We rent load carriers to factories and warehouses by the week, and customers' staff treat them roughly. We want a low, self-driving mobile robot that carries pallets or our own bolt-on top modules.

1. Carry 1,200 kg. A 1,200 x 800 mm pallet must lie inside the outline. The load's centre may be 600 mm above the deck and 75 mm off the middle lengthways.
2. At most 1,500 mm long and 1,050 mm wide, with the deck no higher than 360 mm. It must turn on the spot inside a 1,800 mm circle.
3. At most 450 kg, for our vans' tail lifts.
4. Travel at 1.5 m/s, reached within 3 s fully loaded. Stop from that speed within 1 m, also when power fails.
5. Work indoors up to 40 °C, cross floor lips of 4 mm, and keep its body 25 mm off the floor.
6. Detect people on every side and meet ISO 3691-4.
7. Take our top modules: eight M10 screws, 325 mm either side of the centre line, 160 and 480 mm ahead of and behind the middle. They draw three 48 V feeds of 16 A.
8. Use our floor docks: three contacts in a row across the robot, 70 mm apart, meeting it 30 mm above the floor, 42 A. It must park within 10 mm, drive loaded for an hour and recharge in 45 minutes.
9. A dented outer panel must be replaceable by itself. Battery, computer and main switching must each be exchangeable in 30 minutes with the top module in place.
10. It must padlock off, and a dead unit must be movable by hand.
11. We expect 300 a year, at a build cost near EUR 30,000.
12. The maker is a sheet-metal and machining shop. It can pay for small moulds but not for body-sized tooling, and has few fitters for final assembly.

## Design

**What the load asks of wheels and motors**

I budget 370 kg for the robot and size for 1,600 kg in all, or 15.7 kN. At a rolling resistance of 2%, travel takes 310 N. Reaching 1.5 m/s in 3 s adds 1,600 x 0.5 = 800 N, so the drive must give 1.1 kN while it speeds up. A stop within 1 m needs at least 1.5² / 2 = 1.1 m/s².

**Keeping grip, both empty and full**

Two drive wheels on the middle axis let the robot turn about its own centre. Castors at the corners carry the rest. Steered drive units would add motors for sideways travel that nobody asks for.

The hard question is how to load the drive wheels. A rigid six-wheeled frame can lift them off at a 4 mm lip. Springs would have to press with about 6.3 kN for a full load, but the empty robot weighs under 4 kN and would lift itself.

So each side gets a passive rocker, with the drive wheel at one end and the rear castor at the other. The front castors are fixed to the frame. The pivot is 240 mm behind the axle and 322 mm ahead of the castor's swivel. With a centred load the pivots carry 562/802 of the weight, and the drive wheels 322/562 of that: 40%, or about 3.15 kN each. The share stays nearly the same at any load, with no spring to set. A 4 mm lip turns the rocker by at most 0.6° in the frame, and polyurethane buffers stop it, the front ones at 2° and the rear ones at 1°.

**Fitting two drives across the middle**

Wheels of 200 mm keep the deck low. At 1.5 m/s they turn at 143 rpm, so a 20:1 planetary reducer puts the motor at 2,865 rpm, under its 3,000.

In line with the wheel, only 173 mm remains between reducer and centre line for motor, brake and encoder. I use a frameless motor in our own housing, and the whole stack takes 168.5 mm. The two drives end 9 mm apart.

- Rated: 4.3 N m x 20 x 0.94 = 81 N m a wheel, or 1.6 kN for both, against 1.1 needed.
- Peak: 12 N m gives 226 N m a wheel, or 4.5 kN.
- Spring-applied brakes of 8 N m give 160 N m a wheel: 3.2 kN, 2.0 m/s², and a stop in 0.56 m plus reaction time, if the tyres grip.

The wheel runs on two 32008 taper roller bearings. The tread's centre lies only 7 mm outside the outer one, so there is little overhang. The brakes open at 24 V and hold at 12 V, a quarter of the heat, because the encoder sits on their backs.

**Rocker and pivot**

With the load 75 mm to the rear, each pivot carries 5.8 kN and each rear castor up to about 2.8 kN, against a rating of 600 kg. The beam is 15.88 mm S355 plate. The castor stands 77 mm outboard of it, and its trail of 42 mm can swing outward too, so 2.8 kN x 119 mm = 333 N m twists the beam. Where it is 58 mm deep that makes 333,000 / (0.28 x 58 x 15.88²) = 81 MPa of shear.

A pivot pin held at one end would put over 500 N m into a 9.53 mm web. I hold the 35 mm pin at both ends, by a screw to a boss on the web and by a plug in a cheek on the side girder. The plug slides, so the welded gap between them need not be exact.

**A frame from slotted plate**

Two S235 webs, 9.53 mm thick and 430 mm apart, run the full length. Four bulkheads drop into slots in them, so the frame locates itself for welding. The webs are weakest above the drives' arch, where 116.5 mm of depth remains. With 14.9 kN at the middle, each web sees 1.25 kN m and 58 MPa.

The deck is a 4.76 mm skin welded to a 12.7 mm plate cut out to a grid. A solid plate of the same thickness would weigh 1.35 x 0.91 x 0.0175 x 7,850 = 169 kg; I estimate 111 kg for this deck with its grid. Its eight countersunk M10 screws lie on the modules' pattern, and longer ones hold a module.

**Seeing all round through one slot**

Two safety scanners of 275° stand at opposite corners and cover every side. Four would cost more and add nothing. They look out through a slot from 172 to 209 mm above the floor, so nothing may bridge it outside its back wall. The covers therefore split into a lower skirt and an upper band, both hung from that wall by folded shelves.

Skirts are 1.9 mm steel, because they take the knocks; bands are 1.9 mm aluminium. Moulded bodywork would need the large tools that the maker can't pay for, so at 300 a year the panels are laser-cut, folded, and rolled at the corners. There are four of each, and one row of screws holds a band and the skirt below it.

Moulds pay only for small repeated pieces: eight windows, two stop-button pockets, two cast wheel cores and two tyres per robot. The two pockets used once each are sintered.

**Power that pulls out from the ends**

A module covers the deck, so what fails most must come out endways. The control drawer opens at the front. At the rear, the switchgear drawer lies above the battery's. Each plugs itself in at its back and comes out once the covers at its end and two screws are off.

The battery gives 48 V and 21 Ah, and 150 A at most. Drives at 2 x 45 A, modules at 48 A and controls at 7 A make 145 A. The disconnect takes a padlock and also cuts both charging inlets. With it off, a button releases the brakes from a small battery of their own, so a dead unit can be pushed but a live one can't be set rolling.

The dock meets three 40 mm silver-plated copper discs under the belly, which leaves room for a parking error of 10 mm.

**Cables and the order of building**

Leads run along the frame through lined openings. Motor, brake and encoder leads hang in a loop from each rocker to one plug, which allows for its movement. The bands' buttons plug in on long loops, so a panel can be set down before it is unplugged.

The frame is welded, tapped and coated first. Drawers and rockers are built on benches, which suits a small crew. Then the control and battery drawers slide in, the rockers are lifted in from below, and equipment plates, scanners and harness follow. Deck, switchgear drawer, skirts and bands close it. To service a drive, the rocker is unplugged and lowered as a unit.

**Check against the brief**

1. Load: met at rest. The pallet fits a 1,350 x 910 mm deck, and webs and beams stay under yield (235 MPa, and 205 in shear). Their welds' fatigue is still to be worked out. With the load high and 75 mm to the rear, the front castors lift only at 3.3 m/s², against 2.1 from the brakes with gear losses; this is to be tested. A reverse stop at the drives' peak torque, where gear losses help, would reach about 3.2 and leave too thin a margin, so the servo drives are held to 7.5 N m when they stop a reverse run: 7.5 x 20 / 0.94 = 160 N m a wheel, or 2.0 m/s².
2. Size: met, at 1,350 x 910 x 320 mm, turning inside 1,600 mm. Turning under load is not shown: I estimate 840 N m to swing the castors round against 935 N m of grip, a thin margin that a load 75 mm ahead uses up. Pivots nearer the axle would widen it, but cut the 3.3 m/s² above; I must settle this before release.
3. Mass: met. My sum of the pieces is 397 kg, 7% over my own budget but under 450.
4. Acceleration: met by calculation, to be tested loaded. Speed: met at 48 V, but it needs about 46 V, so the battery's lowest voltage must be checked. Stopping: not shown. With the load 75 mm ahead, grip of 2.6 kN gives 1.6 m/s² and 0.69 m, leaving 0.2 s for controls and brakes to react; their times must be added up.
5. Clearance: met, 30 mm apart from the earthing strap, which must trail. Lips: from a standstill with the load 75 mm ahead, the front castors need about 2.6 kN at 4 mm, which is about all that the tyres then grip; pivots nearer the axle, or larger castor wheels, must come before the test. Heat at 40 °C: to be tested at the encoder.
6. Detection: two 275° fields cover all sides. ISO 3691-4: not shown; risk assessment and performance levels come before the tests.
7. Module screws and feeds: met, with three sockets for 20 A each.
8. Dock contacts: met, 70 mm apart and 30 mm up. Parking accuracy: to be tested. Loaded travel at about 740 W gives 1.2 hours down to a tenth of the charge, and 21 Ah at 42 A takes half an hour, if the battery's supplier allows that current; both to be tested.
9. Panels: met, though a skirt comes off only after its band. Exchange times: to be tested.
10. Padlock and brake release: met. Pushing force: 310 N loaded, plus the drives' drag, which has to be calculated and then tested.
11. Cost: not costed; the parts list must be priced first. Folded covers, springless rockers and two scanners serve it.
12. Tooling: met, as none of it is body-sized.

About 170 kg on the rear edge of an empty deck, or a full load centred more than 300 mm behind the middle, tips the robot onto its rear buffers, which could trap a foot or shift the load. At 2° the deck's front edge would rise by 32 mm, so these buffers stop the tilt at 1° and 16 mm, still beyond a lip's 0.6°; uneven floors have to be tried with this smaller gap.

The robot must not set off while it rests on them. Its computer therefore refuses if the inertial unit shows that the frame has pitched by over 0.5° since the last stop; the tyres alone would have to give 7 mm for that. After it was switched off it has no earlier reading, so whoever starts it must first look that the front skirt stands no higher than the rear one: on the buffers they differ by 24 mm. This block is to be tested. That look is no safeguard: the hazard stays open until the rear buffers get switches.

I accept these trade-offs. The servo drives and the power board lie under the deck, so a module must come off to reach them. Some plugs on the input/output board are alike, and only the names printed on the board and on their leads tell them apart.

design.py (build123d, millimetres) builds the pieces and their assembly, and ends with product, the parts list, where each made piece names the folder of its shop programs. Its other words: bodies: what moves as one, the first standing still; joins: how the copies of a body hold; joints: a tree, each at 0 in the pose drawn; stops: copies that meet at the end of a range; couples: gears, screws, belts and cables; rolls: how it runs on the floor; cables: drawn only; order: each copy with the way it comes from, and how far; show: about six seconds of the product at work; along: threaded on before the wire is fixed; carries: the load of its use; yearly: how many are made in a year; spec: the ratings, loads, sizes and flows of such a product; drives: what moves each axis; tools: tool points with their payload. Part 1 of 5:

FILE: design.py
"""Low-deck mobile robot for 1,200 kg. The front looks toward -y, the robot's left is +x."""
import math
from functools import cache

from build123d import *


# Stock thicknesses
SKIN, TRAY_T, THIN, HATCH_T, MEDIUM, PLATE, HEAVY, BEAM_T = 1.9, 2.28, 3.04, 3.42, 4.76, 9.53, 12.7, 15.88
CLEAR = {3: 3.4, 4: 4.5, 5: 5.5, 6: 6.6, 8: 9, 10: 11, 16: 17}  # ISO 273 clearance holes
PITCH = {3: 0.5, 4: 0.7, 5: 0.8, 6: 1, 8: 1.25, 10: 1.5, 16: 2}  # ISO 261 coarse threads
LEAD_IN, CENTRE_D, CENTRE_DEPTH = 0.5, 3.46, 3  # DIN 332 centre holes, 60 degrees

# Body
LENGTH, WIDTH, HEIGHT, CORNER_R, GROUND = 1350, 910, 320, 40, 30
SIDE_X, END_Y = WIDTH / 2, LENGTH / 2
SKIRT_TOP, BAND_LOW, BAND_TOP = 172, 209, 299
CORE_X, CORE_Y = 380, 595  # back wall of the scanner slot
SEAM_Y, SEAM = 585, 1
RETURN = 15  # stiffening flange of the side panels
SKIRT_LIP_TOP, BAND_LIP_LOW, LIP_SCREW_Z = 200, 176, 190
LIP_END_X, LIP_END_Y = 318, 534  # the lips stop short of the lidars
SIDE_SCREWS = [120 * k for k in range(-4, 5)]
END_SCREWS = [-320, -200, -80, 80, 200, 300]
EAR_INSET, EAR_GAP, RELIEF = 1.4, 0.2, 2  # welded corner seam of the end covers
TAB_L, TAB_W, TAB_Z, TAB_PLAY, TAB_GAP = 22, 30, 50, 2, 3  # the lip screws alone locate a skirt; its tabs lie free in slots of the frame, and take knocks

# Openings in the band
BAND_MID, OPENING_H, OPENING_R = 250, 60, 8
WINDOW_L, WIDE_WINDOW_L, WINDOW_GAP, WINDOW_LAP, WINDOW_RIM, WINDOW_FLANGE_T = 100, 222, 0.6, 5, 1.8, 1.5
SIDE_WINDOW_Y, END_WINDOW_X, WIDE_WINDOW_X = 310, 200, -261  # the rear band repeats the front one
STOP_Y, STOP_L, STOP_DEPTH, STOP_STUD, POCKET_WALL, POCKET_FLANGE_T, POCKET_DRAFT = 453, 68, 39, 44, 3, 3, 1.5
CONTROL_Y, CONTROL_L, CONTROL_H, CONTROL_DEPTH, BUTTON_PITCH = -423, 114, 40, 22, 31
CONTROL_STUDS = [(-35, 28), (35, -28)]
ANTENNA_T = 8
SERVICE_X, SERVICE_L, SERVICE_GAP = 58, 164, 1  # pocket in the rear band, as seen from behind
DISCONNECT_X, DISCONNECT_HOLE, DISCONNECT_SCREWS, DISCONNECT_DEPTH, HAND_CHARGE_X = 103, 38, (36, 36), 45, 50
RELEASE_X, DISCONNECT_STUDS, KNOB_H = 0, (32, 32), 82
BUTTON_HOLE = 22.3  # IEC 60947-5-1 panel hole

# Camera recess
RECESS_W, RECESS_LOW, RECESS_DEPTH, RECESS_TILT, RECESS_H = 324, 50, 15, 7, 120.5
CAMERA_L, CAMERA_W, CAMERA_X, CAMERA_UP, CAMERA_PROUD, CAMERA_YAW = 90, 25, 40.5, 53.5, 6, 30
CAMERA_SLOT_X, CAMERA_SLOT_W, CAMERA_SLOT_L = 36.5, 32, 96
CAMERA_VENTS, CAMERA_VENT_PITCH = 14, 3.5
CAMERA_SCREWS = 45
LENS_UP, LENS_HOLE = 104, 26
CAMERA_MOUNTS, CAMERA_GAP, POST_SCREWS, POST_THREAD = (22, 76), 5, (70, 125), 16

# Deck and lights
DECK_LOW = HEIGHT - MEDIUM
DECK_HOLE, MOUNT_X, MOUNT_YS = 23, 325, (-480, -160, 160, 480)
MOUNT_HOLES = [(x, y) for x in (MOUNT_X, -MOUNT_X) for y in MOUNT_YS]
MOUNT_SINK = 22.4  # the deck's screws lie in these holes; an attachment is held by longer ones
LIFT_HOLES = [(x, y) for x in (-190, 190) for y in (-480, 480)]
FRONT_HATCH = [(-213, -217), (-213, -331), (-115, -331), (-115, -393), (3, -393), (3, -217)]  # line of its screws
FRONT_HATCH_SCREWS = FRONT_HATCH[:2] + FRONT_HATCH[3:]
REAR_HATCH = [(65, 326), (65, 197), (216, 197), (216, 326)]
HATCH_EDGE, HATCH_GAP, HATCH_LEDGE, HATCH_SINK = 10, 0.6, 11, 9
GASKET_T = 1.6  # squeezed by a sixth
LIGHT_H, LIGHT_T, LAMP_X, LAMP_Y, LIGHT_GAP = 15, 12, 265, 450, 1
UPPER_X, UPPER_Y, UPPER_R = 425, 645, 20
LIGHT_BOARD_L, LIGHT_BOARD_W, BOARD_T = 280, 12, 1.6
SIDE_LIGHTS, END_LIGHTS, LIGHT_PLUG = (-300, 0, 300), (-142, 142), 132
CORNER_LIGHT_X, CORNER_LIGHT_W, CORNER_LIGHT_T = 288, 10, 2

# Base frame
FRAME_LOW, FRAME_TOP = 37, DECK_LOW - HEAVY
WEB_X = 215
WEB_OUT = WEB_X + PLATE
GIRDER_X, GIRDER_Y, GIRDER_LOW, GIRDER_FLANGE_X = CORE_X - 2 * SKIN, CORE_Y - 2 * SKIN, 174, 305
INNER_X, INNER_Y = GIRDER_X - MEDIUM, GIRDER_Y - MEDIUM
INNER_BULKHEAD_Y, OUTER_BULKHEAD_Y, LAP_Z, LAP_SLOT = 140, 430, 240, PLATE + 0.6
WING_LOW, LEG_X, LEG_TIP_X, LEG_TOP, NOSE_Y, NOSE_TOP, ARCH_R = 186, 345, 451, 166, 668, 90, 86
WAY_X, WAY_L, WAY_H, WAY_R, WAY_Z = 105, 160, 56, 12, 250
SMALL_WAY, CHARGE_WAY_X, CHARGE_WAY_Z, CORNER_WAY_Y = 25, 70, 189, 490  # the only ways from the wheel wells to the electrics
BELLY_Y = INNER_BULKHEAD_Y + PLATE / 2
LID_DOWEL_Y, LID_DOWEL, DOWEL_PRESS = -450, 10, 0.02
LUG_L, LUG_W = 18, 30
LUG_X = WEB_X - LUG_L / 2
GIRDER_WAY, ANTENNA_WAY_X = 20, -170
DECK_PAD = (34, 24)  # welded on blank; tapped from the dowel holes in the finished frame, with the jig that drills the deck
STOP_SOCKET_Y, BUTTON_SOCKET_Y = 530, -CORNER_WAY_Y  # the side bands plug in here

# Lidars
LIDAR_X, LIDAR_Y, LIDAR_R, LIDAR_BACK, LIDAR_LOW, LIDAR_TOP = 388, -603, 50, 46, 213, 285
LIDAR_WINDOW_D, LIDAR_RIM_D, LIDAR_NOTCH, LIDAR_WELL, LIDAR_DIP = 72, 86, 81, 94, 5  # its rim dips into a well in the skirt's shelf
LIDAR_BRACKET_W, LIDAR_BRACKET_H, LIDAR_BRACKET_UP, LIDAR_BRACKET_T, LIDAR_BRACKET_R, LIDAR_WAY, LIDAR_SINK = 70, 88, 7, 10, 6, 24, 5.5
LIDAR_SCREWS = [(x, z) for x in (-24, 24) for z in (-26, 26)]
LIDAR_MOUNTS, LIDAR_DOWELS, LIDAR_DOWEL = [(-15, 43), (15, 43)], [(-28, 43), (28, 43)], 4  # above the lidar; the dowels fix its roll
LIDAR_RIDGE, LIDAR_RIDGE_W, LIDAR_JACK = 2, 3, (0, -28)  # the screws draw the bracket onto its ridge and a jack screw, which sets its pitch
LIDAR_STAND = LIDAR_BRACKET_T + LIDAR_RIDGE
DIAGONAL = LIDAR_X - LIDAR_Y - (LIDAR_BACK + LIDAR_STAND + MEDIUM) * math.sqrt(2)  # x - y on the corner plate's inner face
CORNER_X, CORNER_Y = DIAGONAL - INNER_Y, DIAGONAL - INNER_X

# Castors
CASTOR_X, CASTOR_Y, TRAIL, CASTOR_WHEEL_D, CASTOR_WHEEL_W, TWIN_GAP = 333, 562, 42, 100, 43, 4
CASTOR_H, CASTOR_PLATE, CASTOR_HOLES = 128, (135, 110, 10), (105, 80)
REAR_CASTOR_HOLES = CASTOR_HOLES[::-1]  # the rear plates lie lengthwise, and leave room for the weld under their pads
PAD_TOP, PAD_X = CASTOR_H + HEAVY, 402

# Rockers
# The pivots carry the frame's rear, and put two fifths of the weight on the drive wheels. Being high, they also press these down in a forward stop.
PIVOT_Y, PIVOT_Z, ROCK = 240, 250, (-2, 1)  # front and rear buffers; a load on the deck's rear edge tips the frame onto the rear ones
HORN_FRONT, HORN_REAR, HORN_TIP, HORN_TOP = 150, 410, 28, PIVOT_Z + 42  # the beam rises to its pivot between two bulkheads
CHEEK, CHEEK_WAY = (110, 72), 36
BEAM_OUT, BEAM_TOP, BEAM_HEAD_R, BEAM_END = 264, 170, 68, 580
BEAM_IN = BEAM_OUT - BEAM_T
FACING, FACING_Y = 0.4, 72  # both sides of the beam's head are ground flat and parallel
SEAT_IN, SEAT_OUT = BEAM_IN + FACING, BEAM_OUT - FACING
BOSS_D, BOSS_H, BOSS_SPIGOT, WELD_PLAY = 50, 10, 30, 0.4
PIN_D, PIN_PLAY, PIN_HEAD_D, PIN_HEAD_T, END_FLOAT = 35, 0.04, 44, 4, 0.2
CIRCLIP_T, CIRCLIP_GROOVE, CIRCLIP_SLOT, CIRCLIP_EDGE = 1.5, 33, 1.6, 3  # DIN 471
BUSH_OD, BUSH_L, BUSH_FLANGE, BUSH_WALL, WIPER_CORD = 39, 26, 47, 2, 2.5
PIVOT_HUB_D, PIVOT_HUB_L, PIVOT_SPIGOT = 62, 108, 56
PIVOT_PLUG_D, PIVOT_PLUG_L, PIVOT_PLUG_DEPTH, PIVOT_PLUG_HEAD = 25, 32, 15, 3  # the plug slides in the cheek, so the welded gap may be 1.5 out either way
CHEEK_X, PIN_X, THRUST = INNER_X - PLATE, WEB_OUT + BOSS_H, BUSH_WALL + END_FLOAT / 2
PIVOT_HUB_X = PIN_X + PIN_HEAD_T + SKIN + THRUST
CIRCLIP_Z = PIN_HEAD_T + PIVOT_HUB_L + 2 * (SKIN + THRUST)
PIN_L = CIRCLIP_Z + CIRCLIP_SLOT + CIRCLIP_EDGE
PIVOT_PLUG_X = PIN_X + PIN_L - PIVOT_PLUG_DEPTH
BUFFER_YS, BUFFER_D, BUFFER_H, BUFFER_X = (95, 505), 40, 20, BEAM_OUT - BEAM_T / 2
BUFFERS = [(y, BEAM_TOP + BUFFER_H + (y - PIVOT_Y) * math.tan(math.radians(angle))) for y, angle in zip(BUFFER_YS, ROCK)]

# Drive wheels
WHEEL_D, WHEEL_W, WHEEL_OUT = 200, 60, 352
AXLE_Z, WHEEL_IN = WHEEL_D / 2, WHEEL_OUT - WHEEL_W
TREAD, CROWN, RIM_T, WHEEL_WEB, WHEEL_SPIGOT, WHEEL_PILOT, WHEEL_PCD = 8, 0.8, 9, 13, 40, 11, 68
WHEEL_BOSS_D, WHEEL_BOSS_H, CAST_DRAFT, CAST_R = 92, 2, 1.5, 6

# Wheel hub and reducer
RATIO, FIRST_STAGE = 20, 4
SEAT_D, SEAT_PCD, HUB_FLANGE_D, HUB_FLANGE_T, HUB_D, HUB_L, HUB_SPIGOT = 90, 112, 132, 12, 88, 61, 5
HUB_PILOT, REDUCER_NOSE = 80, 14.5  # the reducer's nose passes through the beam and centres the hub; the beam only lends them its two faces
TAPER_BORE, TAPER_OD, TAPER_T, TAPER_CUP = 40, 68, 19, 14.5  # ISO 355 bearing 32008
TAPER_FIT, BALL_FIT, CUP_FIT = 0.02, 0.01, 0.04  # m6, k5 and P7 seats
SLIP, SPIGOT_PLAY = 0.02, 0.04  # off keyed shafts and off spigots
INNER_CUP, OUTER_CUP = 14, 32  # nut and tab washer stand clear of the housing, where a hook spanner reaches them
SEAL_BORE, SEAL_OD, SEAL_W = 50, 72, 8
SHAFT_X = SEAT_OUT + OUTER_CUP + TAPER_T
SHAFT_FLANGE_T, SHAFT_END_X, NECK_D = 12, 216.5, 27
SPLINE_MODULE, SPLINE_TEETH, SPLINE_L, SPLINE_PLAY = 1.5, 21, 16, 0.06  # involute, 20 degrees; 23 MPa on its flanks at peak torque
SPLINE_D, SPLINE_ROOT = SPLINE_MODULE * (SPLINE_TEETH + 2), SPLINE_MODULE * (SPLINE_TEETH - 2.5)
SHAFT_NUT_X, SHAFT_NUT_H = SEAT_OUT + INNER_CUP - TAPER_T, 9
TAB_WASHER_T, LOCK_SLOT, LOCK_SLOT_X = 1.25, (7, 8, 22, 2.7), SHAFT_NUT_X - 8  # for a DIN 5406 MB8 tab washer
REDUCER_X, DRIVE_D, TIE_PCD, RING_D = 173, 138, 127, 96
REDUCER_L, SUN_Z, SUN_W = SEAT_IN - REDUCER_X, 7, 16

# Motor, brake and encoder
MOTOR_L, MOTOR_SPIGOT, MOTOR_WALL, STATOR_SEAT, SHIELD_T, SHIELD_SPIGOT = 75, 5, 15, 23, 16, 3
STATOR_D, STATOR_L, STATOR_BORE, ROTOR_BORE, ROTOR_L, WINDING_H, SPLICE_R = 115, 25, 87, 72, 29, 6.5, 51
WAVE_T, WAVE_FITTED = 0.5, 1.5
FRONT_BEARING, REAR_BEARING = (25, 33.6, 52, 15), (20, 28.6, 47, 14)  # 6205 and 6204: bore, inner ring, outside, width
SHIELD_X, STATOR_X = REDUCER_X - MOTOR_L, REDUCER_X - STATOR_SEAT
BRAKE_X = SHIELD_X - SHIELD_T
MOTOR_SHAFT_D, ROTOR_SEAT_D, ROTOR_PRESS, MOTOR_KEY = 19, 30, 0.05, (6, 6, 14, 3.5)  # DIN 6885 key
ROTOR_SHAFT_X, SUN_X, SUN_SHOULDER, BRAKE_KEY_X = 10, REDUCER_X + SUN_Z, 24, 65  # the sun lies between this shoulder and the carrier
ROTOR_SHAFT_END, SUN_KEY_X = SUN_X + SUN_W, SUN_X + SUN_W / 2
ROTOR_HUB_L, ROTOR_HUB_HOLE, ROTOR_HUB_PCD, ROTOR_COLLAR = 32, 13, 51, STATOR_X + 5
BRAKE_D, BRAKE_L, BRAKE_PCD = 103, 49.8, 90
ENCODER_X = BRAKE_X - BRAKE_L - MEDIUM
ENCODER_BORE, ENCODER_D, READER_R, READER_SCREWS, READER_LEAD = 15, 40.74, 37.57, 28, 30
ENCODER_FLAT, ENCODER_FLAT_L = 6.5, 8
CAP_BORE, CAP_T, CAP_L, CAP_R, CAP_WAY = 110, 1.52, 76, 3, 10
CAP_WAY_X, CAP_WAYS, BRAKE_LEAD_R, BRAKE_LEAD_NOTCH = ENCODER_X - 8.5, (45, 135), 38, 10  # both leads leave behind the brake, where the cap has room for them
GLAND_D, GLAND_X, GLAND_FLAT, GLAND_FLAT_W, GLAND_H, MOTOR_TILT = 20, 113, 67, 30, 26, 60  # the gland leans forward, under the drive plate
MOTOR_SEAL_D, MOTOR_SEAL_CORD, GROOVE_W, GROOVE_DEPTH = 100, 2.5, 3.4, 2
MOTOR_TORQUE, MOTOR_PEAK, GEAR_EFFICIENCY, TOP_SPEED = 4.3, 12, 0.94, 1500

# Drawers
SLIDE_T, SLIDE_PLAY, SHIM_T = 19, 0.5, 1.5  # a slide needs 0.2 to 0.8 of side play; shims of up to 3, picked at each screw, give it between webs that are 427 to 433 apart
TRAY_X = WEB_X - SHIM_T - SLIDE_T - SLIDE_PLAY
TRAY_LOW, TRAY_IN, TRAY_OUT, TRAY_SIDE, TRAY_BACK, TRAY_FRONT = 46, 205, 582, 100, 137, 145
TRAY_FLOOR, LOCK_Z = TRAY_LOW + TRAY_T, 126
SLIDE_Y, SLIDE_L, SLIDE_Z, SLIDE_H, SLIDE_WEB_SCREWS, SLIDE_TRAY_SCREWS = 365, 400, 74.5, 53, (260, 520), (250, 480)
DOCK_X, DOCK_Z, DOCK_L, DOCK_H, DOCK_DEPTH, DOCK_TAIL = 110, 103, 154, 56, 54, (146, 44, 28)  # a drawer plugs itself in as it closes
DOCK_SCREWS = [(-55, -35), (55, -35)]
BATTERY_Y, BATTERY, BATTERY_SCREWS, BATTERY_POLES = 425, (340, 280, 115), (300, 240), (50, 100)
FUSE_AT, FUSE_SCREWS, FUSE_STUDS = (-20, 258), 80, 50  # in the drawer, next to the battery
COMPUTER_AT, COMPUTER, COMPUTER_SCREWS = (-70, -490), (210, 140, 62), (100, 100)  # VESA 100
IO_AT, IO_BOARD, IO_SCREWS, IO_STANDOFF = (115, -490), (110, 90), (100, 80), 8
IO_ROWS = {30: ("sounder", "pilot", "bus", "supply", "safety", "strip"), -30: ("computer", "front right", "front left", "rear right", "rear left", "start", "mode")}
IO_PLUGS = {name: (14 * (k - 3), y) for y, row in IO_ROWS.items() for k, name in enumerate(row)}
RAIL_Y, RAIL_L, RAIL_SCREWS, MODULE_L, MODULE_H = -330, 360, (-172, -25, 172), 90, 84  # IEC 60715 rail, 35 x 7.5
CONVERTER_24, CONVERTER_12, SWITCH, SAFETY = (-135, 50), (-70, 40), (25, 36), (110, 112.5)  # place and width on the rail
SOUNDER_AT, SOUNDER_D, SOUNDER_H, SOUNDER_SCREWS = (-5, -250), 70, 36, 40

# Switchgear drawer, behind the rear band
GEAR_X, GEAR_W, GEAR_WALL_W, GEAR_FRONT_W, GEAR_BEND_R = -70, 212, 190, 250, 6
GEAR_LOW, GEAR_BACK, GEAR_FRONT, GEAR_EAR_LOW, GEAR_HEADROOM = 206, 280, 294, 222, 288
GEAR_FLOOR, GEAR_OUT = GEAR_LOW + MEDIUM, GIRDER_Y + MEDIUM
GEAR_LOCKS, GEAR_KNOB = 230, (-160, 262)
GUIDE, GUIDE_T, GUIDE_PLAY, GUIDE_IN = 20, 3, 1, 200  # two angles, located by the windows that they lie in
GUIDE_X, GUIDE_LOW = GEAR_W / 2 + GUIDE_PLAY + GUIDE_T, GEAR_LOW - GUIDE_T
GEAR_WAYS = [(64, 264), (-195, BAND_MID)]  # the rear lidar's, stop button's and antenna's leads pass beside it
GEAR_DOCK, GEAR_DOCK_STAND, GEAR_DOCK_SCREWS, GEAR_TAIL, GEAR_PLUG_SCREWS = (130, 44), 3, (90, 74), (120, 34, 28), 146  # its socket bridges a cable way
CONTACTOR_X, CONTACTOR_YS, CONTACTOR_SCREWS = -2, (422, 346, 498, 270), 62  # K1 to K4
FUSE_X, FUSE_BLOCK_YS, FUSE_BLOCK_SCREWS, STUD_ROW = -96, (370, 300), 112, (-36, -12, 12, 36)
DIODE_YS, DIODE_SCREWS = (474, 508), 72  # dock, hand charger
RELEASE_BATTERY_AT, RELEASE_BATTERY, RELEASE_SCREWS = (FUSE_X, 425), (90, 50, 45), 102

# Equipment plates
SHELF_X = WEB_X - 1
DRIVE_PLATE_Z, DRIVE_PLATE_Y, DRIVE_LUGS = 205, 133, (-105, 105)
POWER_PLATE_Z, POWER_PLATE_X, POWER_PLATE_Y, POWER_LUGS, POWER_LUG_X = 186, 44, (200, 424), (225, 400), 80
DRIVE_TOP, POWER_TOP = DRIVE_PLATE_Z + MEDIUM, POWER_PLATE_Z + MEDIUM
SERVOS, SERVO, SERVO_SCREWS = [(105, 50), (-105, 50)], (150, 75, 40), (136, 50)
IMU_AT, IMU_SCREWS, RESISTORS, RESISTOR_SCREWS = (0, -14), 52, [(0, -62), (0, -108)], 150
MOTOR_SOCKET_X, MOTOR_SOCKET_Y, MOTOR_SOCKET_D, CABLE_PLUG_L = 160, -105, 32, 50  # a drive is unplugged from below
BAR_AT, BAR_SCREWS = (58, 262), 104
POWER_AT, POWER_BOARD, POWER_SCREWS, POWER_STANDOFF = (135, 258), (120, 90), (110, 80), 12  # its blade fuses lie under the rear hatch
POWER_PLUGS = {"converters": (-40, -33), "out 1": (-15, -33), "out 2": (10, -33), "out 3": (35, -33), "control": (-40, 10), "return": (-34, 31), "supply": (0, 12), "precharge": (34, 38), "frame": (12, 38)}
CHANNEL_Z, CHANNEL_W, CHANNEL_H, CHANNEL_LUGS = 255, 96, 18, (-303, -247)
SOCKET_Y, POWER_SOCKETS, SIGNAL_SOCKETS, POWER_SOCKET_D, SIGNAL_SOCKET_D = -275, (-172, -136, -100), (-66, -36), 22, 16
CHARGE_BLOCK, CHARGE_LOW, CONTACT_XS, CHARGE_SCREWS = (200, 48, 24), 33, (-70, 0, 70), (-35, 35)
CONTACT_D, CONTACT_T, CONTACT_STUD, CONTACT_SEAT, CONTACT_HOLE, NUT_H, CABLE_LUG_T = 40, 6, 38, 40.4, 8.4, 6.8, 2
CHARGE_Y = -INNER_BULKHEAD_Y + PLATE / 2 + CHARGE_BLOCK[1] / 2
CHARGE_SCREW_Z, WASHER_T = CHARGE_LOW + 15, 1.6
STRAP_W, STRAP_T, STRAP_TAIL = 25, 3, 55  # trails on the floor, and drains static charge from the frame

CUT = Mode.SUBTRACT
SIDES = (1, -1)  # left, right


# ---------------------------------------------------------------- features that many pieces share
def rod(d, z0, z1, mode=Mode.ADD):
    with Locations((0, 0, (z0 + z1) / 2)):
        Cylinder(d / 2, abs(z1 - z0), mode=mode)


def block(x0, x1, y0, y1, z0, z1, mode=Mode.ADD):
    with Locations(((x0 + x1) / 2, (y0 + y1) / 2, (z0 + z1) / 2)):
        Box(abs(x1 - x0), abs(y1 - y0), abs(z1 - z0), mode=mode)


def patch(x0, x1, y0, y1, radius=0, mode=Mode.ADD):
    with Locations(((x0 + x1) / 2, (y0 + y1) / 2)):
        if radius:
            RectangleRounded(abs(x1 - x0), abs(y1 - y0), radius, mode=mode)
        else:
            Rectangle(abs(x1 - x0), abs(y1 - y0), mode=mode)


def holes(d, places):
    with Locations(*places):
        Circle(d / 2, mode=CUT)


def outline(*corners, mode=Mode.ADD):
    """A polygon in the sketch, whichever way round its corners run."""
    area = sum(a[0] * b[1] - b[0] * a[1] for a, b in zip(corners, corners[1:] + corners[:1]))
    Polygon(*(corners if area > 0 else corners[::-1]), align=None, mode=mode)


def turn(*corners):
    """Revolves a half section about Z. A corner is (diameter, z), or (diameter, z, chamfer)."""
    points, spots = [], [Vector(c[0] / 2, c[1]) for c in corners]
    for k, (corner, here) in enumerate(zip(corners, spots)):
        beside = (spots[k - 1], spots[(k + 1) % len(spots)])
        points += [here + (other - here).normalized() * corner[2] for other in beside] if len(corner) > 2 else [here]
    with BuildSketch(Plane.XZ) as section:
        outline(*[(p.X, p.Y) for p in points])
    revolve(section.sketch, Axis.Z)


def bent(corners, thickness, radius):
    """Section of folded sheet: the corners follow one face, the metal lies to their left, and radius is inside the bends."""
    near = [Vector(*c) for c in corners]
    ways = [(b - a).normalized() for a, b in zip(near, near[1:])]
    lefts = [Vector(-w.Y, w.X) for w in ways]
    far = [p + (a + b) * (thickness / (1 + a.dot(b))) for p, a, b in zip(near, lefts[:1] + lefts, lefts + lefts[-1:])]
    outside = [a.cross(b).Z > 0 for a, b in zip(ways, ways[1:])]
    with BuildSketch() as section:
        outline(*[(p.X, p.Y) for p in near + far[::-1]])
        for points, this_side in ((near, True), (far, False)):
            for point, out in zip(points[1:-1], outside):
                fillet(section.vertices().sort_by_distance(point)[0], radius + thickness * (out == this_side))
    return section.sketch


def grid(centre, pitch):
    return [(centre[0] + i * pitch[0] / 2, centre[1] + j * pitch[1] / 2) for i in SIDES for j in SIDES]


def pair(centre, dx=0, dy=0):
    return [(centre[0] + s * dx / 2, centre[1] + s * dy / 2) for s in SIDES]


def circle_of(pcd, count, first=0):
    return [(pcd / 2 * math.cos(a), pcd / 2 * math.sin(a)) for k in range(count) for a in [math.radians(first + 360 * k / count)]]


def facing(at, way, across=None):
    """A place whose z looks along way. If that is level, its y points up."""
    way = Vector(way)
    return Location(Plane(origin=at, z_dir=way, x_dir=across or (Vector(0, 0, 1).cross(way) if abs(way.Z) < 0.9 else (1, 0, 0))))


def side_wall(y):
    return facing((SIDE_X, y, BAND_MID), (1, 0, 0))


def end_wall(x):
    return facing((x, -END_Y, BAND_MID), (0, -1, 0))


SEAT_HOLES, TIE_HOLES, WHEEL_HOLES, BRAKE_HOLES = circle_of(SEAT_PCD, 8, 22.5), circle_of(TIE_PCD, 6), circle_of(WHEEL_PCD, 6), circle_of(BRAKE_PCD, 3, 30)
READER_HOLES = pair((0, READER_R), dx=READER_SCREWS)
DOWEL_HOLES = [(s * MOUNT_X, s * LID_DOWEL_Y) for s in SIDES]
MOTOR_SOCKETS = [(s * MOTOR_SOCKET_X, MOTOR_SOCKET_Y) for s in SIDES]
CAP_SPOKES = [facing((0, 0, 0), (math.cos(a), math.sin(a), 0)) for a in map(math.radians, CAP_WAYS)]  # encoder, brake
SERVO_HOLES = [p for at in SERVOS for p in grid(at, SERVO_SCREWS)]
DRIVE_PLATE_HOLES = SERVO_HOLES + pair(IMU_AT, dx=IMU_SCREWS) + [p for at in RESISTORS for p in pair(at, dx=RESISTOR_SCREWS)]
POWER_PLATE_HOLES, FUSE_HOLES = pair(BAR_AT, dy=BAR_SCREWS), pair(FUSE_AT, dx=FUSE_SCREWS)
POWER_PLATE_SEATS = [(LUG_X, y) for y in POWER_LUGS] + [(POWER_LUG_X, OUTER_BULKHEAD_Y - PLATE / 2 - LUG_L / 2)]
CONTACTORS, FUSE_BLOCKS, DIODES = [[(x, y) for y in ys] for x, ys in ((CONTACTOR_X, CONTACTOR_YS), (FUSE_X, FUSE_BLOCK_YS), (FUSE_X, DIODE_YS))]
GEAR_HOLES = [p for at in CONTACTORS for p in pair(at, dy=CONTACTOR_SCREWS)] + [
    p for places, dx in ((FUSE_BLOCKS, FUSE_BLOCK_SCREWS), (DIODES, DIODE_SCREWS), ([RELEASE_BATTERY_AT], RELEASE_SCREWS)) for at in places for p in pair(at, dx=dx)]
GEAR_WALL, GEAR_DOCK_AT = facing((0, GEAR_OUT, 0), (0, 1, 0)), facing((GEAR_X, BELLY_Y, BAND_MID), (0, 1, 0))
GEAR_LOCK_HOLES, GEAR_KNOB_HOLE = pair((-GEAR_X, BAND_MID), dx=GEAR_LOCKS), (-GEAR_KNOB[0], GEAR_KNOB[1])  # as seen from behind
DISCONNECT_HOLES = grid((DISCONNECT_X, BAND_MID), DISCONNECT_SCREWS)
CONTROL_TRAY_HOLES = grid(COMPUTER_AT, COMPUTER_SCREWS) + pair(SOUNDER_AT, dx=SOUNDER_SCREWS)
RECESS = Pos(0, RECESS_DEPTH - END_Y, RECESS_LOW) * Rot(90 - RECESS_TILT, 0, 0)
CAMERAS = [Pos(s * CAMERA_X, CAMERA_UP, CAMERA_PROUD) * Rot(0, s * CAMERA_YAW, 0) for s in SIDES]
LIDAR = Pos(LIDAR_X, LIDAR_Y, 0) * Rot(0, 0, 45)
LIDAR_SEAT = LIDAR * facing((0, LIDAR_BACK, BAND_MID), (0, 1, 0))


# ---------------------------------------------------------------- base frame: a weldment of slotted plates
def tab_slots(wall):
    for end in SIDES:
        patch(end * (wall - SKIN - TAB_L - TAB_GAP), end * wall, TAB_Z - TAB_PLAY, TAB_Z + THIN + TAB_PLAY, mode=CUT)


def make_web():
    with BuildPart() as web:
        with BuildSketch():
            half = [(NOSE_Y, FRAME_LOW), (NOSE_Y, NOSE_TOP), (INNER_Y, LEG_TOP), (INNER_Y, FRAME_TOP)]
            outline(*half, *[(-y, z) for y, z in half[::-1]])
            patch(-ARCH_R, ARCH_R, 0, AXLE_Z, mode=CUT)
            holes(2 * ARCH_R, [(0, AXLE_Z)])  # the drive rises into this arch
            for end in SIDES:
                for y in (INNER_BULKHEAD_Y, OUTER_BULKHEAD_Y):
                    patch(end * y - LAP_SLOT / 2, end * y + LAP_SLOT / 2, LAP_Z, HEIGHT, mode=CUT)
                holes(SMALL_WAY, [(end * CORNER_WAY_Y, BAND_MID)])
                holes(CLEAR[5], [(end * y, SLIDE_Z) for y in SLIDE_WEB_SCREWS])
            holes(BOSS_SPIGOT + WELD_PLAY, [(PIVOT_Y, PIVOT_Z)])
            tab_slots(END_Y)
        extrude(amount=PLATE)
    return web.part


def girder_notch(side):
    """Clears the side girder's top flange and its bend."""
    low = FRAME_TOP - MEDIUM
    outline(*[(side * x, z) for x, z in [(GIRDER_FLANGE_X - 1, HEIGHT), (GIRDER_FLANGE_X - 1, low), (INNER_X - 6, low), (INNER_X, low - 6), (GIRDER_X, low - 6), (GIRDER_X, HEIGHT)]], mode=CUT)


def bulkhead_outline(middle_low):
    with BuildSketch() as plate:
        gap = WEB_X + PLATE / 2 - LAP_SLOT / 2
        half = [(gap, middle_low), (gap, LAP_Z), (gap + LAP_SLOT, LAP_Z), (gap + LAP_SLOT, WING_LOW), (LEG_X - 15, WING_LOW), (LEG_X, WING_LOW - 15), (LEG_X, NOSE_TOP),
                (LEG_TIP_X - 55, FRAME_LOW), (LEG_TIP_X, FRAME_LOW), (LEG_TIP_X, LEG_TOP), (INNER_X, LEG_TOP), (INNER_X, FRAME_TOP)]
        outline(*half, *[(-x, z) for x, z in half[::-1]])
        for side in SIDES:
            girder_notch(side)
    return plate.sketch


def cable_ways():
    with Locations(*pair((0, WAY_Z), dx=2 * WAY_X)):
        RectangleRounded(WAY_L, WAY_H, WAY_R, mode=CUT)


def gear_window(x):
    """Passes the switchgear drawer. The guides lie in its corners, and the sill between them clears the tips of the drawer's screws."""
    wall, seat = GEAR_WALL_W / 2 + 3, GUIDE_X + WELD_PLAY / 2
    patch(x - wall, x + wall, GEAR_LOW, GEAR_HEADROOM, 5, CUT)
    patch(x - seat, x + seat, GUIDE_LOW, GUIDE_LOW + GUIDE + WELD_PLAY, mode=CUT)
    patch(x - GUIDE_X + GUIDE, x + GUIDE_X - GUIDE, GUIDE_LOW - 2, GEAR_LOW, mode=CUT)


def make_inner_bulkhead():
    with BuildPart() as bulkhead:
        with BuildSketch():
            add(bulkhead_outline(FRAME_LOW))
            cable_ways()
            holes(SMALL_WAY, pair((0, CHARGE_WAY_Z), dx=2 * CHARGE_WAY_X))
            holes(6, [(x, CHARGE_SCREW_Z) for x in CHARGE_SCREWS] + [(s * DOCK_X + x, DOCK_Z + y) for s in SIDES for x, y in DOCK_SCREWS] + grid((GEAR_X, BAND_MID), GEAR_DOCK_SCREWS))  # M6
        extrude(amount=PLATE)
    return bulkhead.part


def make_outer_bulkhead():
    with BuildPart() as bulkhead:
        with BuildSketch():
            add(bulkhead_outline(GIRDER_LOW))  # a drawer passes under its middle
            cable_ways()
            tab_slots(SIDE_X)
        extrude(amount=PLATE)
    return bulkhead.part


def make_drawer_bulkhead():
    with BuildPart() as bulkhead:
        with BuildSketch():
            add(bulkhead_outline(GIRDER_LOW))  # the battery passes under it, and the switchgear through it
            gear_window(GEAR_X)
            holes(SMALL_WAY, GEAR_WAYS)
            tab_slots(SIDE_X)
        extrude(amount=PLATE)
    return bulkhead.part


def make_drawer_guide():
    with BuildPart() as angle:
        with BuildSketch():
            outline((0, 0), (GUIDE, 0), (GUIDE, GUIDE_T), (GUIDE_T, GUIDE_T), (GUIDE_T, GUIDE), (0, GUIDE))
        extrude(amount=(GIRDER_Y - GUIDE_IN) / 2, both=True)
    return angle.part


def make_belly_plate():
    with BuildPart() as plate:
        with BuildSketch():
            patch(-WEB_X, WEB_X, BELLY_Y, INNER_Y)
        extrude(amount=THIN)
    return plate.part


def make_side_girder():
    with BuildPart() as girder:
        with BuildSketch(Plane.XZ.offset(-GIRDER_Y)):
            add(bent([(GIRDER_X, GIRDER_LOW), (GIRDER_X, FRAME_TOP), (GIRDER_FLANGE_X, FRAME_TOP)], MEDIUM, MEDIUM))
        extrude(amount=GIRDER_Y + CORNER_Y)
        with BuildSketch(Plane.YZ.offset(INNER_X)):
            with Locations(*[(y, LIP_SCREW_Z) for y in SIDE_SCREWS]):
                Circle(5 / 2)  # M5
            with Locations((STOP_Y, BAND_MID)):
                RectangleRounded(32, 50, 6)  # for the stop button's contacts
            with Locations((STOP_SOCKET_Y, BAND_MID), (BUTTON_SOCKET_Y, BAND_MID)):
                Circle((SIGNAL_SOCKET_D + 0.3) / 2)
            with Locations(*pair((0, PIVOT_Z), dx=2 * PIVOT_Y)):  # for the pivot's plug, on whichever side the girder stands
                Circle(CHEEK_WAY / 2)
        extrude(amount=MEDIUM, mode=CUT)
        with Locations(*[(MOUNT_X, y) for y in MOUNT_YS]):
            rod(CLEAR[10], FRAME_TOP - MEDIUM, FRAME_TOP, CUT)
        with Locations(DOWEL_HOLES[0]):
            rod(LID_DOWEL + 0.3, FRAME_TOP - MEDIUM, FRAME_TOP, CUT)
    return girder.part


def make_deck_pad():
    with BuildPart() as pad:
        with BuildSketch():
            RectangleRounded(*DECK_PAD, 4)
            holes(10, [(0, 0)])  # M10
        extrude(amount=-HEAVY)
    return pad.part


def service_holes(z0, z1):
    for d, places in ((DISCONNECT_HOLE, [(DISCONNECT_X, BAND_MID)]), (CLEAR[4], DISCONNECT_HOLES), (POWER_SOCKET_D + 0.6, [(HAND_CHARGE_X, BAND_MID)]), (BUTTON_HOLE, [(RELEASE_X, BAND_MID)])):
        with Locations(*places):
            rod(d, z0, z1, CUT)


def end_girder_outline():
    with BuildSketch() as plate:
        patch(-INNER_X, CORNER_X, GIRDER_LOW, FRAME_TOP)
        girder_notch(-1)
        holes(5, [(x, LIP_SCREW_Z) for x in END_SCREWS])  # M5
        holes(GIRDER_WAY, [(ANTENNA_WAY_X, BAND_MID)])
    return plate.sketch


def make_front_girder():
    with BuildPart() as girder:
        with BuildSketch():
            add(end_girder_outline())
            holes(SIGNAL_SOCKET_D + 0.3, [(0, BAND_MID)])  # the deck's lights plug in here
        extrude(amount=MEDIUM)
    return girder.part


def make_rear_girder():
    with BuildPart() as girder:
        with BuildSketch():
            add(end_girder_outline())
            gear_window(-GEAR_X)
            holes(5, GEAR_LOCK_HOLES)  # M5
        extrude(amount=MEDIUM)
    return girder.part


def make_corner_plate():
    half = (INNER_X - CORNER_X) / math.sqrt(2)
    with BuildPart() as plate:
        with BuildSketch():
            patch(-half, half, GIRDER_LOW - BAND_MID, FRAME_TOP - MEDIUM - 6 - BAND_MID)
            patch(-LIDAR_BRACKET_W / 2, LIDAR_BRACKET_W / 2, 0, LIDAR_BRACKET_UP + LIDAR_BRACKET_H / 2, 3)
            holes(LIDAR_WAY, [(0, 0)])
            holes(5, LIDAR_MOUNTS)  # M5
            holes(6, [LIDAR_JACK])  # M6
            holes(LIDAR_DOWEL + 0.1, LIDAR_DOWELS)  # drilled level with each other in the welded frame
        extrude(amount=MEDIUM)
    return plate.part


def castor_pad(x0, y0, y1, pitch):
    with BuildPart() as pad:
        with BuildSketch() as plan:
            patch(x0 - CASTOR_X, PAD_X - CASTOR_X, y0, y1)
            fillet(plan.vertices().group_by(Axis.X)[-1].sort_by(Axis.Y)[0], 10)
            holes(10, grid((0, 0), pitch))  # M10
        extrude(amount=HEAVY)
    return pad.part


def make_front_castor_pad():
    return castor_pad(WEB_OUT, -CASTOR_PLATE[1] / 2, CASTOR_Y - OUTER_BULKHEAD_Y - PLATE / 2, CASTOR_HOLES)


def gusset(length, height):
    with BuildPart() as plate:
        with BuildSketch():
            outline((0, 0), (length, 0), (length, 6), (12, height), (0, height))
        extrude(amount=PLATE)
    return plate.part


def make_front_gusset():
    return gusset(160, 74)


def make_pivot_cheek():
    """Doubles the side girder where it carries the pivot."""
    with BuildPart() as cheek:
        with BuildSketch():
            with Locations((PIVOT_Y, PIVOT_Z)):
                RectangleRounded(*CHEEK, 10)
            holes(PIVOT_PLUG_D, [(PIVOT_Y, PIVOT_Z)])  # reamed H7 in line with the boss
        extrude(amount=PLATE)
    return cheek.part


def make_pivot_boss():
    with BuildPart() as boss:
        turn((16, 0), (BOSS_SPIGOT, 0, 1), (BOSS_SPIGOT, PLATE), (BOSS_D, PLATE), (BOSS_D, PLATE + BOSS_H, 2), (16, PLATE + BOSS_H))  # M16
    return boss.part


def make_buffer_plate():
    with BuildPart() as plate:
        with BuildSketch() as plan:
            patch(WEB_OUT - BUFFER_X, 26, -25, 25)
            fillet(plan.vertices().group_by(Axis.X)[-1], 10)
            holes(8, [(0, 0)])  # M8
        extrude(amount=HEAVY)
    return plate.part


def make_lug():
    with BuildPart() as lug:
        with BuildSketch() as plan:
            Rectangle(LUG_L, LUG_W)
            fillet(plan.vertices().group_by(Axis.X)[-1], 4)
            holes(5, [(0, 0)])  # M5
        extrude(amount=-PLATE)
    return lug.part


# ---------------------------------------------------------------- deck
def hatch_outline(screw_line, grow, radius):
    with BuildSketch() as plan:
        outline(*screw_line)
        offset(amount=grow, kind=Kind.INTERSECTION)
        fillet(plan.vertices(), radius)
    return plan.sketch


def make_deck():
    with BuildPart() as deck:
        with BuildSketch():
            RectangleRounded(WIDTH, LENGTH, CORNER_R)
            holes(DECK_HOLE, MOUNT_HOLES + LIFT_HOLES)
            for line in (FRONT_HATCH, REAR_HATCH):
                add(hatch_outline(line, HATCH_EDGE + HATCH_GAP, HATCH_EDGE), mode=CUT)
        extrude(amount=MEDIUM)
    return deck.part


def hatch(line, screws):
    with BuildPart() as lid:
        extrude(hatch_outline(line, HATCH_EDGE, HATCH_EDGE), HATCH_T)
        with Locations(*[(x, y, HATCH_T) for x, y in screws]):
            CounterSinkHole(CLEAR[4] / 2, HATCH_SINK / 2, counter_sink_angle=90)  # ISO 10642 M4
    return lid.part


def make_front_hatch():
    return hatch(FRONT_HATCH, FRONT_HATCH_SCREWS)


def make_rear_hatch():
    return hatch(REAR_HATCH, REAR_HATCH)


def gasket(line, screws):
    with BuildPart() as seal:
        with BuildSketch():
            add(hatch_outline(line, HATCH_EDGE, HATCH_EDGE))
            add(hatch_outline(line, -HATCH_LEDGE, 10), mode=CUT)
            holes(CLEAR[4], screws)
        extrude(amount=GASKET_T)
    return seal.part


def make_front_gasket():
    return gasket(FRONT_HATCH, FRONT_HATCH_SCREWS)


def make_rear_gasket():
    return gasket(REAR_HATCH, REAR_HATCH)


def make_upper_frame():
    rows = [(-575, -502), (-412, -182), (-122, 122), (182, 412), (502, 575)]
    halves = [(-203, -30), (30, 203)]  # a spine lies under a pallet's middle blocks
    middles = [halves, [(40, 203)], halves, halves[:1], halves]
    with BuildPart() as frame:
        with BuildSketch():
            RectangleRounded(2 * UPPER_X, 2 * UPPER_Y, UPPER_R)
            for row, middle in zip(rows, middles):
                for column in ((-345, -238), *middle, (238, 345)):
                    patch(*column, *row, 15, CUT)
            for line in (FRONT_HATCH, REAR_HATCH):
                add(hatch_outline(line, -HATCH_LEDGE, 10), mode=CUT)
            for size, places in ((16, LIFT_HOLES), (4, FRONT_HATCH_SCREWS + REAR_HATCH)):
                holes(size, places)  # tapped
            holes(LID_DOWEL - DOWEL_PRESS, DOWEL_HOLES)
        extrude(amount=HEAVY)
        with Locations(*[(x, y, HEAVY) for x, y in MOUNT_HOLES]):
            CounterSinkHole(CLEAR[10] / 2, MOUNT_SINK / 2, counter_sink_angle=90)  # ISO 10642 M10
    return frame.part


def diffuser(length):
    with BuildPart() as bar:
        with BuildSketch():
            patch(-length / 2 + LIGHT_GAP, length / 2 - LIGHT_GAP, 0, LIGHT_T)
        extrude(amount=LIGHT_H)
    return bar.part


def make_side_diffuser():
    return diffuser(2 * LAMP_Y)


def make_end_diffuser():
    return diffuser(2 * LAMP_X)


def make_corner_diffuser():
    with BuildPart() as lens:
        with BuildSketch():
            add(bent([(SIDE_X, LAMP_Y), (SIDE_X, END_Y), (LAMP_X, END_Y)], LIGHT_T, CORNER_R - LIGHT_T))
        extrude(amount=LIGHT_H / 2, both=True)
    return lens.part

def make_connector_plate():
    """A channel across the frame, under the front hatch."""
    front, back = SOCKET_Y - CHANNEL_W / 2, SOCKET_Y + CHANNEL_W / 2
    with BuildPart() as plate:
        with BuildSketch(Plane.YZ):
            add(bent([(front, CHANNEL_H), (front, 0), (back, 0), (back, CHANNEL_H)], TRAY_T, TRAY_T))
        extrude(amount=SHELF_X, both=True)
        for d, places in ((POWER_SOCKET_D, POWER_SOCKETS), (SIGNAL_SOCKET_D, SIGNAL_SOCKETS)):
            with Locations(*[(x, SOCKET_Y) for x in places]):
                rod(d + 0.3, 0, TRAY_T, CUT)
        with Locations(*[(s * LUG_X, y) for s in SIDES for y in CHANNEL_LUGS]):
            rod(CLEAR[5], 0, TRAY_T, CUT)
    return plate.part


# ---------------------------------------------------------------- covers
def side_cover(corners):
    """A long panel of the left side; its lip stops before the lidar and takes the row of screws."""
    lip_x = min(x for x, z in corners)
    with BuildPart() as cover:
        with BuildSketch(Plane.XZ):
            add(bent(corners, SKIN, SKIN))
        extrude(amount=SEAM_Y - SEAM / 2, both=True)
        block(0, lip_x + SKIN + RELIEF / 2, -SEAM_Y, -LIP_END_Y, GROUND, BAND_MID, CUT)
        with Locations(*[facing((CORE_X, y, LIP_SCREW_Z), (-1, 0, 0)) for y in SIDE_SCREWS]):
            rod(CLEAR[5] + 0.5, 0, 2 * SKIN, CUT)
    return cover.part


def side_notch(d, z):
    """Lets the shelf of a side cover slide in round the lidar."""
    with BuildSketch(Plane.XY.offset(z)) as notch:
        with Locations((LIDAR_X, LIDAR_Y)):
            Circle(d / 2)
        patch(0, LIDAR_X, -END_Y, LIDAR_Y + d / 2)
    extrude(notch.sketch, SKIN, mode=CUT)


def end_notch(d, z):
    """The same in an end cover."""
    with BuildSketch(Plane.XY.offset(z)) as notch:
        with Locations((LIDAR_X, LIDAR_Y + d / 2)):
            SlotCenterToCenter(d, d, rotation=90)
    extrude(notch.sketch, SKIN, mode=CUT)


def make_side_skirt():
    lip = CORE_X - SKIN
    with BuildPart() as skirt:
        add(side_cover([(SIDE_X - RETURN, GROUND), (SIDE_X, GROUND), (SIDE_X, SKIRT_TOP), (lip, SKIRT_TOP), (lip, SKIRT_LIP_TOP)]))
        side_notch(LIDAR_WELL, SKIRT_TOP - SKIN)
    return skirt.part


def opening(length, height=OPENING_H):
    """A punch for an opening in the band's wall, to be placed and subtracted."""
    with BuildPart(mode=Mode.PRIVATE) as punch:
        with BuildSketch():
            RectangleRounded(length, height, OPENING_R)
        extrude(amount=-SKIN)
    return punch.part


def make_right_band():
    with BuildPart() as band:
        add(side_cover([(CORE_X, BAND_LIP_LOW), (CORE_X, BAND_LOW), (SIDE_X, BAND_LOW), (SIDE_X, BAND_TOP), (SIDE_X - RETURN, BAND_TOP)]))
        block(CORE_X - SKIN, CORE_X, SEAM_Y - SEAM / 2, CORE_Y - SEAM, BAND_LIP_LOW, BAND_LOW - SKIN - RELIEF)  # the lip runs on to the corner
        side_notch(LIDAR_NOTCH, BAND_LOW)
        for y, length in ((-SIDE_WINDOW_Y, WINDOW_L), (SIDE_WINDOW_Y, WINDOW_L), (STOP_Y, STOP_L)):
            add(side_wall(y) * opening(length), mode=CUT)
    return band.part


def make_left_band():
    with BuildPart() as band:
        add(make_right_band())
        add(side_wall(CONTROL_Y) * opening(CONTROL_L, CONTROL_H), mode=CUT)
    return band.part


def end_cover(corners, free_z, fold_z, lip_y):
    """A front cover: wall, shelf and lip are folded, the corners rolled, and the shelf's ears welded to them and ground."""
    way = math.copysign(1, free_z - fold_z)
    straight, root, seam = SIDE_X - CORNER_R, 2 * SKIN - END_Y, SEAM_Y + SEAM / 2
    plan = bent([(-SIDE_X, -seam), (-SIDE_X, -END_Y), (SIDE_X, -END_Y), (SIDE_X, -seam)], SKIN, CORNER_R - SKIN)
    with BuildPart() as cover:
        with BuildSketch(Plane.XY.offset(free_z)):
            add(plan)
        extrude(amount=fold_z + way * (SKIN + EAR_GAP) - free_z)
        block(-straight, straight, -END_Y, root, fold_z, fold_z + way * (2 * SKIN + RELIEF), CUT)
        with BuildSketch(Plane.YZ):
            add(bent(corners, SKIN, SKIN))
        extrude(amount=straight - RELIEF, both=True)
        for x0, x1 in ((-straight, RELIEF + SKIN - CORE_X), (LIP_END_X, straight)):
            block(x0, x1, -lip_y - SKIN - RELIEF / 2, 0, GROUND, BAND_MID, CUT)
        with BuildSketch(Plane.XY.offset(fold_z)):
            RectangleRounded(WIDTH - 2 * EAR_INSET, LENGTH - 2 * EAR_INSET, CORNER_R - EAR_INSET)
            patch(-SIDE_X, SIDE_X, root, -seam, mode=Mode.INTERSECT)
            patch(-CORE_X - RELIEF, CORE_X + RELIEF, -END_Y, 0, mode=CUT)
        extrude(amount=way * SKIN)
        with Locations(*[facing((x, -CORE_Y, LIP_SCREW_Z), (0, 1, 0)) for x in END_SCREWS]):
            rod(CLEAR[5] + 0.5, 0, 2 * SKIN, CUT)
    return cover.part


def make_rear_skirt():
    lip = CORE_Y - SKIN
    with BuildPart() as skirt:
        add(end_cover([(-lip, SKIRT_LIP_TOP), (-lip, SKIRT_TOP), (-END_Y, SKIRT_TOP), (-END_Y, GROUND)], GROUND, SKIRT_TOP, lip))
        end_notch(LIDAR_WELL, SKIRT_TOP - SKIN)
    return skirt.part


def make_front_skirt():
    depth = RECESS_DEPTH + (SKIRT_TOP - RECESS_LOW) * math.tan(math.radians(RECESS_TILT))
    with BuildPart() as skirt:
        add(make_rear_skirt())
        block(-RECESS_W / 2, RECESS_W / 2, -END_Y, round(depth) - END_Y, RECESS_LOW, SKIRT_TOP, CUT)
    return skirt.part


def make_front_band():
    with BuildPart() as band:
        add(end_cover([(-END_Y, BAND_TOP), (-END_Y, BAND_LOW), (-CORE_Y, BAND_LOW), (-CORE_Y, BAND_LIP_LOW)], BAND_TOP, BAND_LOW, CORE_Y))
        end_notch(LIDAR_NOTCH, BAND_LOW)
        for x, length in ((END_WINDOW_X, WINDOW_L), (WIDE_WINDOW_X, WIDE_WINDOW_L)):
            add(end_wall(x) * opening(length), mode=CUT)
    return band.part


def make_rear_band():
    with BuildPart() as band:
        add(make_front_band())
        add(end_wall(SERVICE_X) * opening(SERVICE_L), mode=CUT)
    return band.part


def make_cover_tab():
    """A plain tongue that lies across a slot in the edge of a frame plate, with 10 to spare at each side."""
    with BuildPart() as tab:
        with BuildSketch() as plan:
            patch(0, TAB_L, -TAB_W / 2, TAB_W / 2)
            chamfer(plan.vertices().group_by(Axis.X)[-1], 3)
        extrude(amount=THIN)
    return tab.part


def make_camera_recess():
    tilt, half, foot = math.radians(RECESS_TILT), RECESS_W / 2, 2 * SKIN + RELIEF
    sill = (RECESS_DEPTH - SKIN) * math.sin(tilt), (RECESS_DEPTH - SKIN) * math.cos(tilt)
    with BuildPart() as recess:
        with BuildSketch(Plane.XZ.offset(-RECESS_H)):
            add(bent([(half, 40), (half, 0), (-half, 0), (-half, 40)], SKIN, SKIN))
        extrude(amount=RECESS_H - foot)
        with Locations(RECESS.inverse()):  # the cheeks end behind the wall and under the shelf
            block(-SIDE_X, SIDE_X, -LENGTH, SKIN - END_Y, 0, HEIGHT, CUT)
            block(-SIDE_X, SIDE_X, -LENGTH, 0, SKIRT_TOP - SKIN, HEIGHT, CUT)
            block(-SIDE_X, SIDE_X, -LENGTH, 2 * SKIN - END_Y, SKIRT_TOP - 2 * SKIN, HEIGHT, CUT)
        with BuildSketch(Plane.YZ):
            add(bent([(foot + RELIEF, 0), (0, 0), (-sill[0], sill[1])], SKIN, SKIN))
        extrude(amount=half - SKIN - RELIEF, both=True)
        with BuildSketch():
            with Locations(*pair((0, CAMERA_UP), dx=2 * CAMERA_SLOT_X)):
                SlotOverall(CAMERA_SLOT_L, CAMERA_SLOT_W, rotation=90)
            with Locations((0, LENS_UP)):
                Circle(LENS_HOLE / 2)
        extrude(amount=-SKIN, mode=CUT)
    return recess.part


def make_camera_bracket():
    yaw, front = math.radians(CAMERA_YAW), -SKIN - CAMERA_GAP
    back_x, back_z = CAMERA_X - CAMERA_W * math.sin(yaw), CAMERA_PROUD - CAMERA_W * math.cos(yaw)
    knee = back_x - (front - back_z) / math.tan(yaw)
    tip = back_x + CAMERA_W / 2 * math.cos(yaw), back_z - CAMERA_W / 2 * math.sin(yaw)
    top = CAMERA_UP + CAMERA_SCREWS / 2 + 10
    with BuildPart() as bracket:
        with BuildSketch(Plane.XZ.offset(-top)):
            add(bent([tip, (knee, front), (-knee, front), (-tip[0], tip[1])], SKIN, SKIN))
        extrude(amount=top - CAMERA_MOUNTS[0] + 10)
        with BuildSketch(Plane.XY.offset(front)):
            patch(1.5 - knee, knee - 1.5, top, LENS_UP)
            with Locations((0, LENS_UP)):
                Circle(13)
        extrude(amount=-SKIN)
        for d, y in ((16.3, LENS_UP), *[(CLEAR[4], y) for y in CAMERA_MOUNTS]):
            with Locations((0, y)):
                rod(d, front - SKIN, front, CUT)
        with Locations(*[place * Pos(*p) for place in CAMERAS for p in pair((0, 0), dy=CAMERA_SCREWS)]):
            rod(CLEAR[3], -CAMERA_W - SKIN - 1, -CAMERA_W + 1, CUT)
    return bracket.part


def make_camera_post():
    """Carries the cameras on the front of the control drawer, clear of the skirt."""
    seats = [RECESS * Pos(0, y, -2 * SKIN - CAMERA_GAP) for y in (CAMERA_MOUNTS[0] - 10, *CAMERA_MOUNTS, CAMERA_MOUNTS[1] + 10)]
    low, *mounts, high = [(seat.position.Y, seat.position.Z) for seat in seats]
    with BuildPart() as post:
        with BuildSketch():
            outline(low, (-TRAY_OUT, low[1]), (-TRAY_OUT, high[1]), high)
        extrude(amount=PLATE)
        lean = math.radians(RECESS_TILT)
        for places, way in ((mounts, (math.cos(lean), -math.sin(lean), 0)), ([(-TRAY_OUT, z) for z in POST_SCREWS], (-1, 0, 0))):
            with Locations(*[facing((y, z, PLATE / 2), way) for y, z in places]):
                rod(4, 0, POST_THREAD, CUT)  # M4
    return post.part


def window(length):
    with BuildPart() as pane:
        with BuildSketch():
            RectangleRounded(length - 2 * WINDOW_GAP, OPENING_H - 2 * WINDOW_GAP, OPENING_R - WINDOW_GAP)
        extrude(amount=-SKIN)
        with BuildSketch(Plane.XY.offset(-SKIN)):  # bonded behind the band
            RectangleRounded(length + WINDOW_LAP, OPENING_H + 2 * WINDOW_LAP, OPENING_R)
            RectangleRounded(length - 2 * WINDOW_RIM, OPENING_H - 2 * WINDOW_RIM, OPENING_R - WINDOW_RIM, mode=CUT)
        extrude(amount=-WINDOW_FLANGE_T)
    return pane.part


def make_window():
    return window(WINDOW_L)


def make_wide_window():
    return window(WIDE_WINDOW_L)


def pocket(length, height, depth, flange, studs, buttons):
    """A cup whose rim lies flush in the band; weld studs hold its flange."""
    length, height, back = length - WINDOW_GAP, height - WINDOW_GAP, SKIN + POCKET_FLANGE_T
    with BuildPart() as cup:
        with BuildSketch():
            RectangleRounded(length, height, OPENING_R - WINDOW_GAP / 2)
        extrude(amount=-SKIN)
        with BuildSketch(Plane.XY.offset(-SKIN)):
            RectangleRounded(*flange, 7)
            holes(6, studs)
        extrude(amount=SKIN - back)
        for inset, top, bottom, mode in ((0, back, depth + POCKET_WALL, Mode.ADD), (POCKET_WALL, 0, depth, CUT)):
            with BuildSketch(Plane.XY.offset(-top)):
                RectangleRounded(length - 2 * inset, height - 2 * inset, OPENING_R - WINDOW_GAP / 2 - inset)
            extrude(amount=top - bottom, taper=POCKET_DRAFT, mode=mode)
        with Locations(*buttons):
            rod(BUTTON_HOLE, -depth - POCKET_WALL, -depth, CUT)
    return cup.part


def make_stop_pocket():
    return pocket(STOP_L, OPENING_H, STOP_DEPTH, (2 * STOP_STUD + 16, OPENING_H + 8), pair((0, 0), dx=2 * STOP_STUD), [(0, 0)])


def make_control_pocket():
    return pocket(CONTROL_L, CONTROL_H, CONTROL_DEPTH, (CONTROL_L, OPENING_H + 10), CONTROL_STUDS, [(k * BUTTON_PITCH, 0) for k in (-1, 0, 1)])


def make_service_pocket():
    """Stands on the switchgear drawer and ends flush in the band; a hand reaches the disconnect, the charging socket and the brake release in it."""
    with BuildPart() as cup:
        for inset, floor, mode in ((SERVICE_GAP, 0, Mode.ADD), (SERVICE_GAP + POCKET_WALL, POCKET_WALL, CUT)):
            with BuildSketch(Plane.XY.offset(floor)):
                with Locations((SERVICE_X, BAND_MID)):
                    RectangleRounded(SERVICE_L - 2 * inset, OPENING_H - 2 * inset, OPENING_R - inset)
            extrude(amount=END_Y - GEAR_OUT - floor, mode=mode)
        service_holes(0, POCKET_WALL)
    return cup.part


def make_lidar_bracket():
    with BuildPart() as bracket:
        with BuildSketch():
            with Locations((0, LIDAR_BRACKET_UP)):
                RectangleRounded(LIDAR_BRACKET_W, LIDAR_BRACKET_H, LIDAR_BRACKET_R)
            holes(LIDAR_WAY, [(0, 0)])
            holes(CLEAR[5], LIDAR_MOUNTS)
            holes(LIDAR_DOWEL - DOWEL_PRESS, LIDAR_DOWELS)
        extrude(amount=LIDAR_STAND)
        block(-LIDAR_BRACKET_W, LIDAR_BRACKET_W, -LIDAR_BRACKET_H, LIDAR_BRACKET_UP + LIDAR_BRACKET_H / 2 - LIDAR_RIDGE_W, LIDAR_BRACKET_T, LIDAR_STAND, CUT)
        with Locations(*[(x, y, LIDAR_BRACKET_T) for x, y in LIDAR_SCREWS]):
            CounterBoreHole(CLEAR[5] / 2, 5, LIDAR_SINK)
    return bracket.part
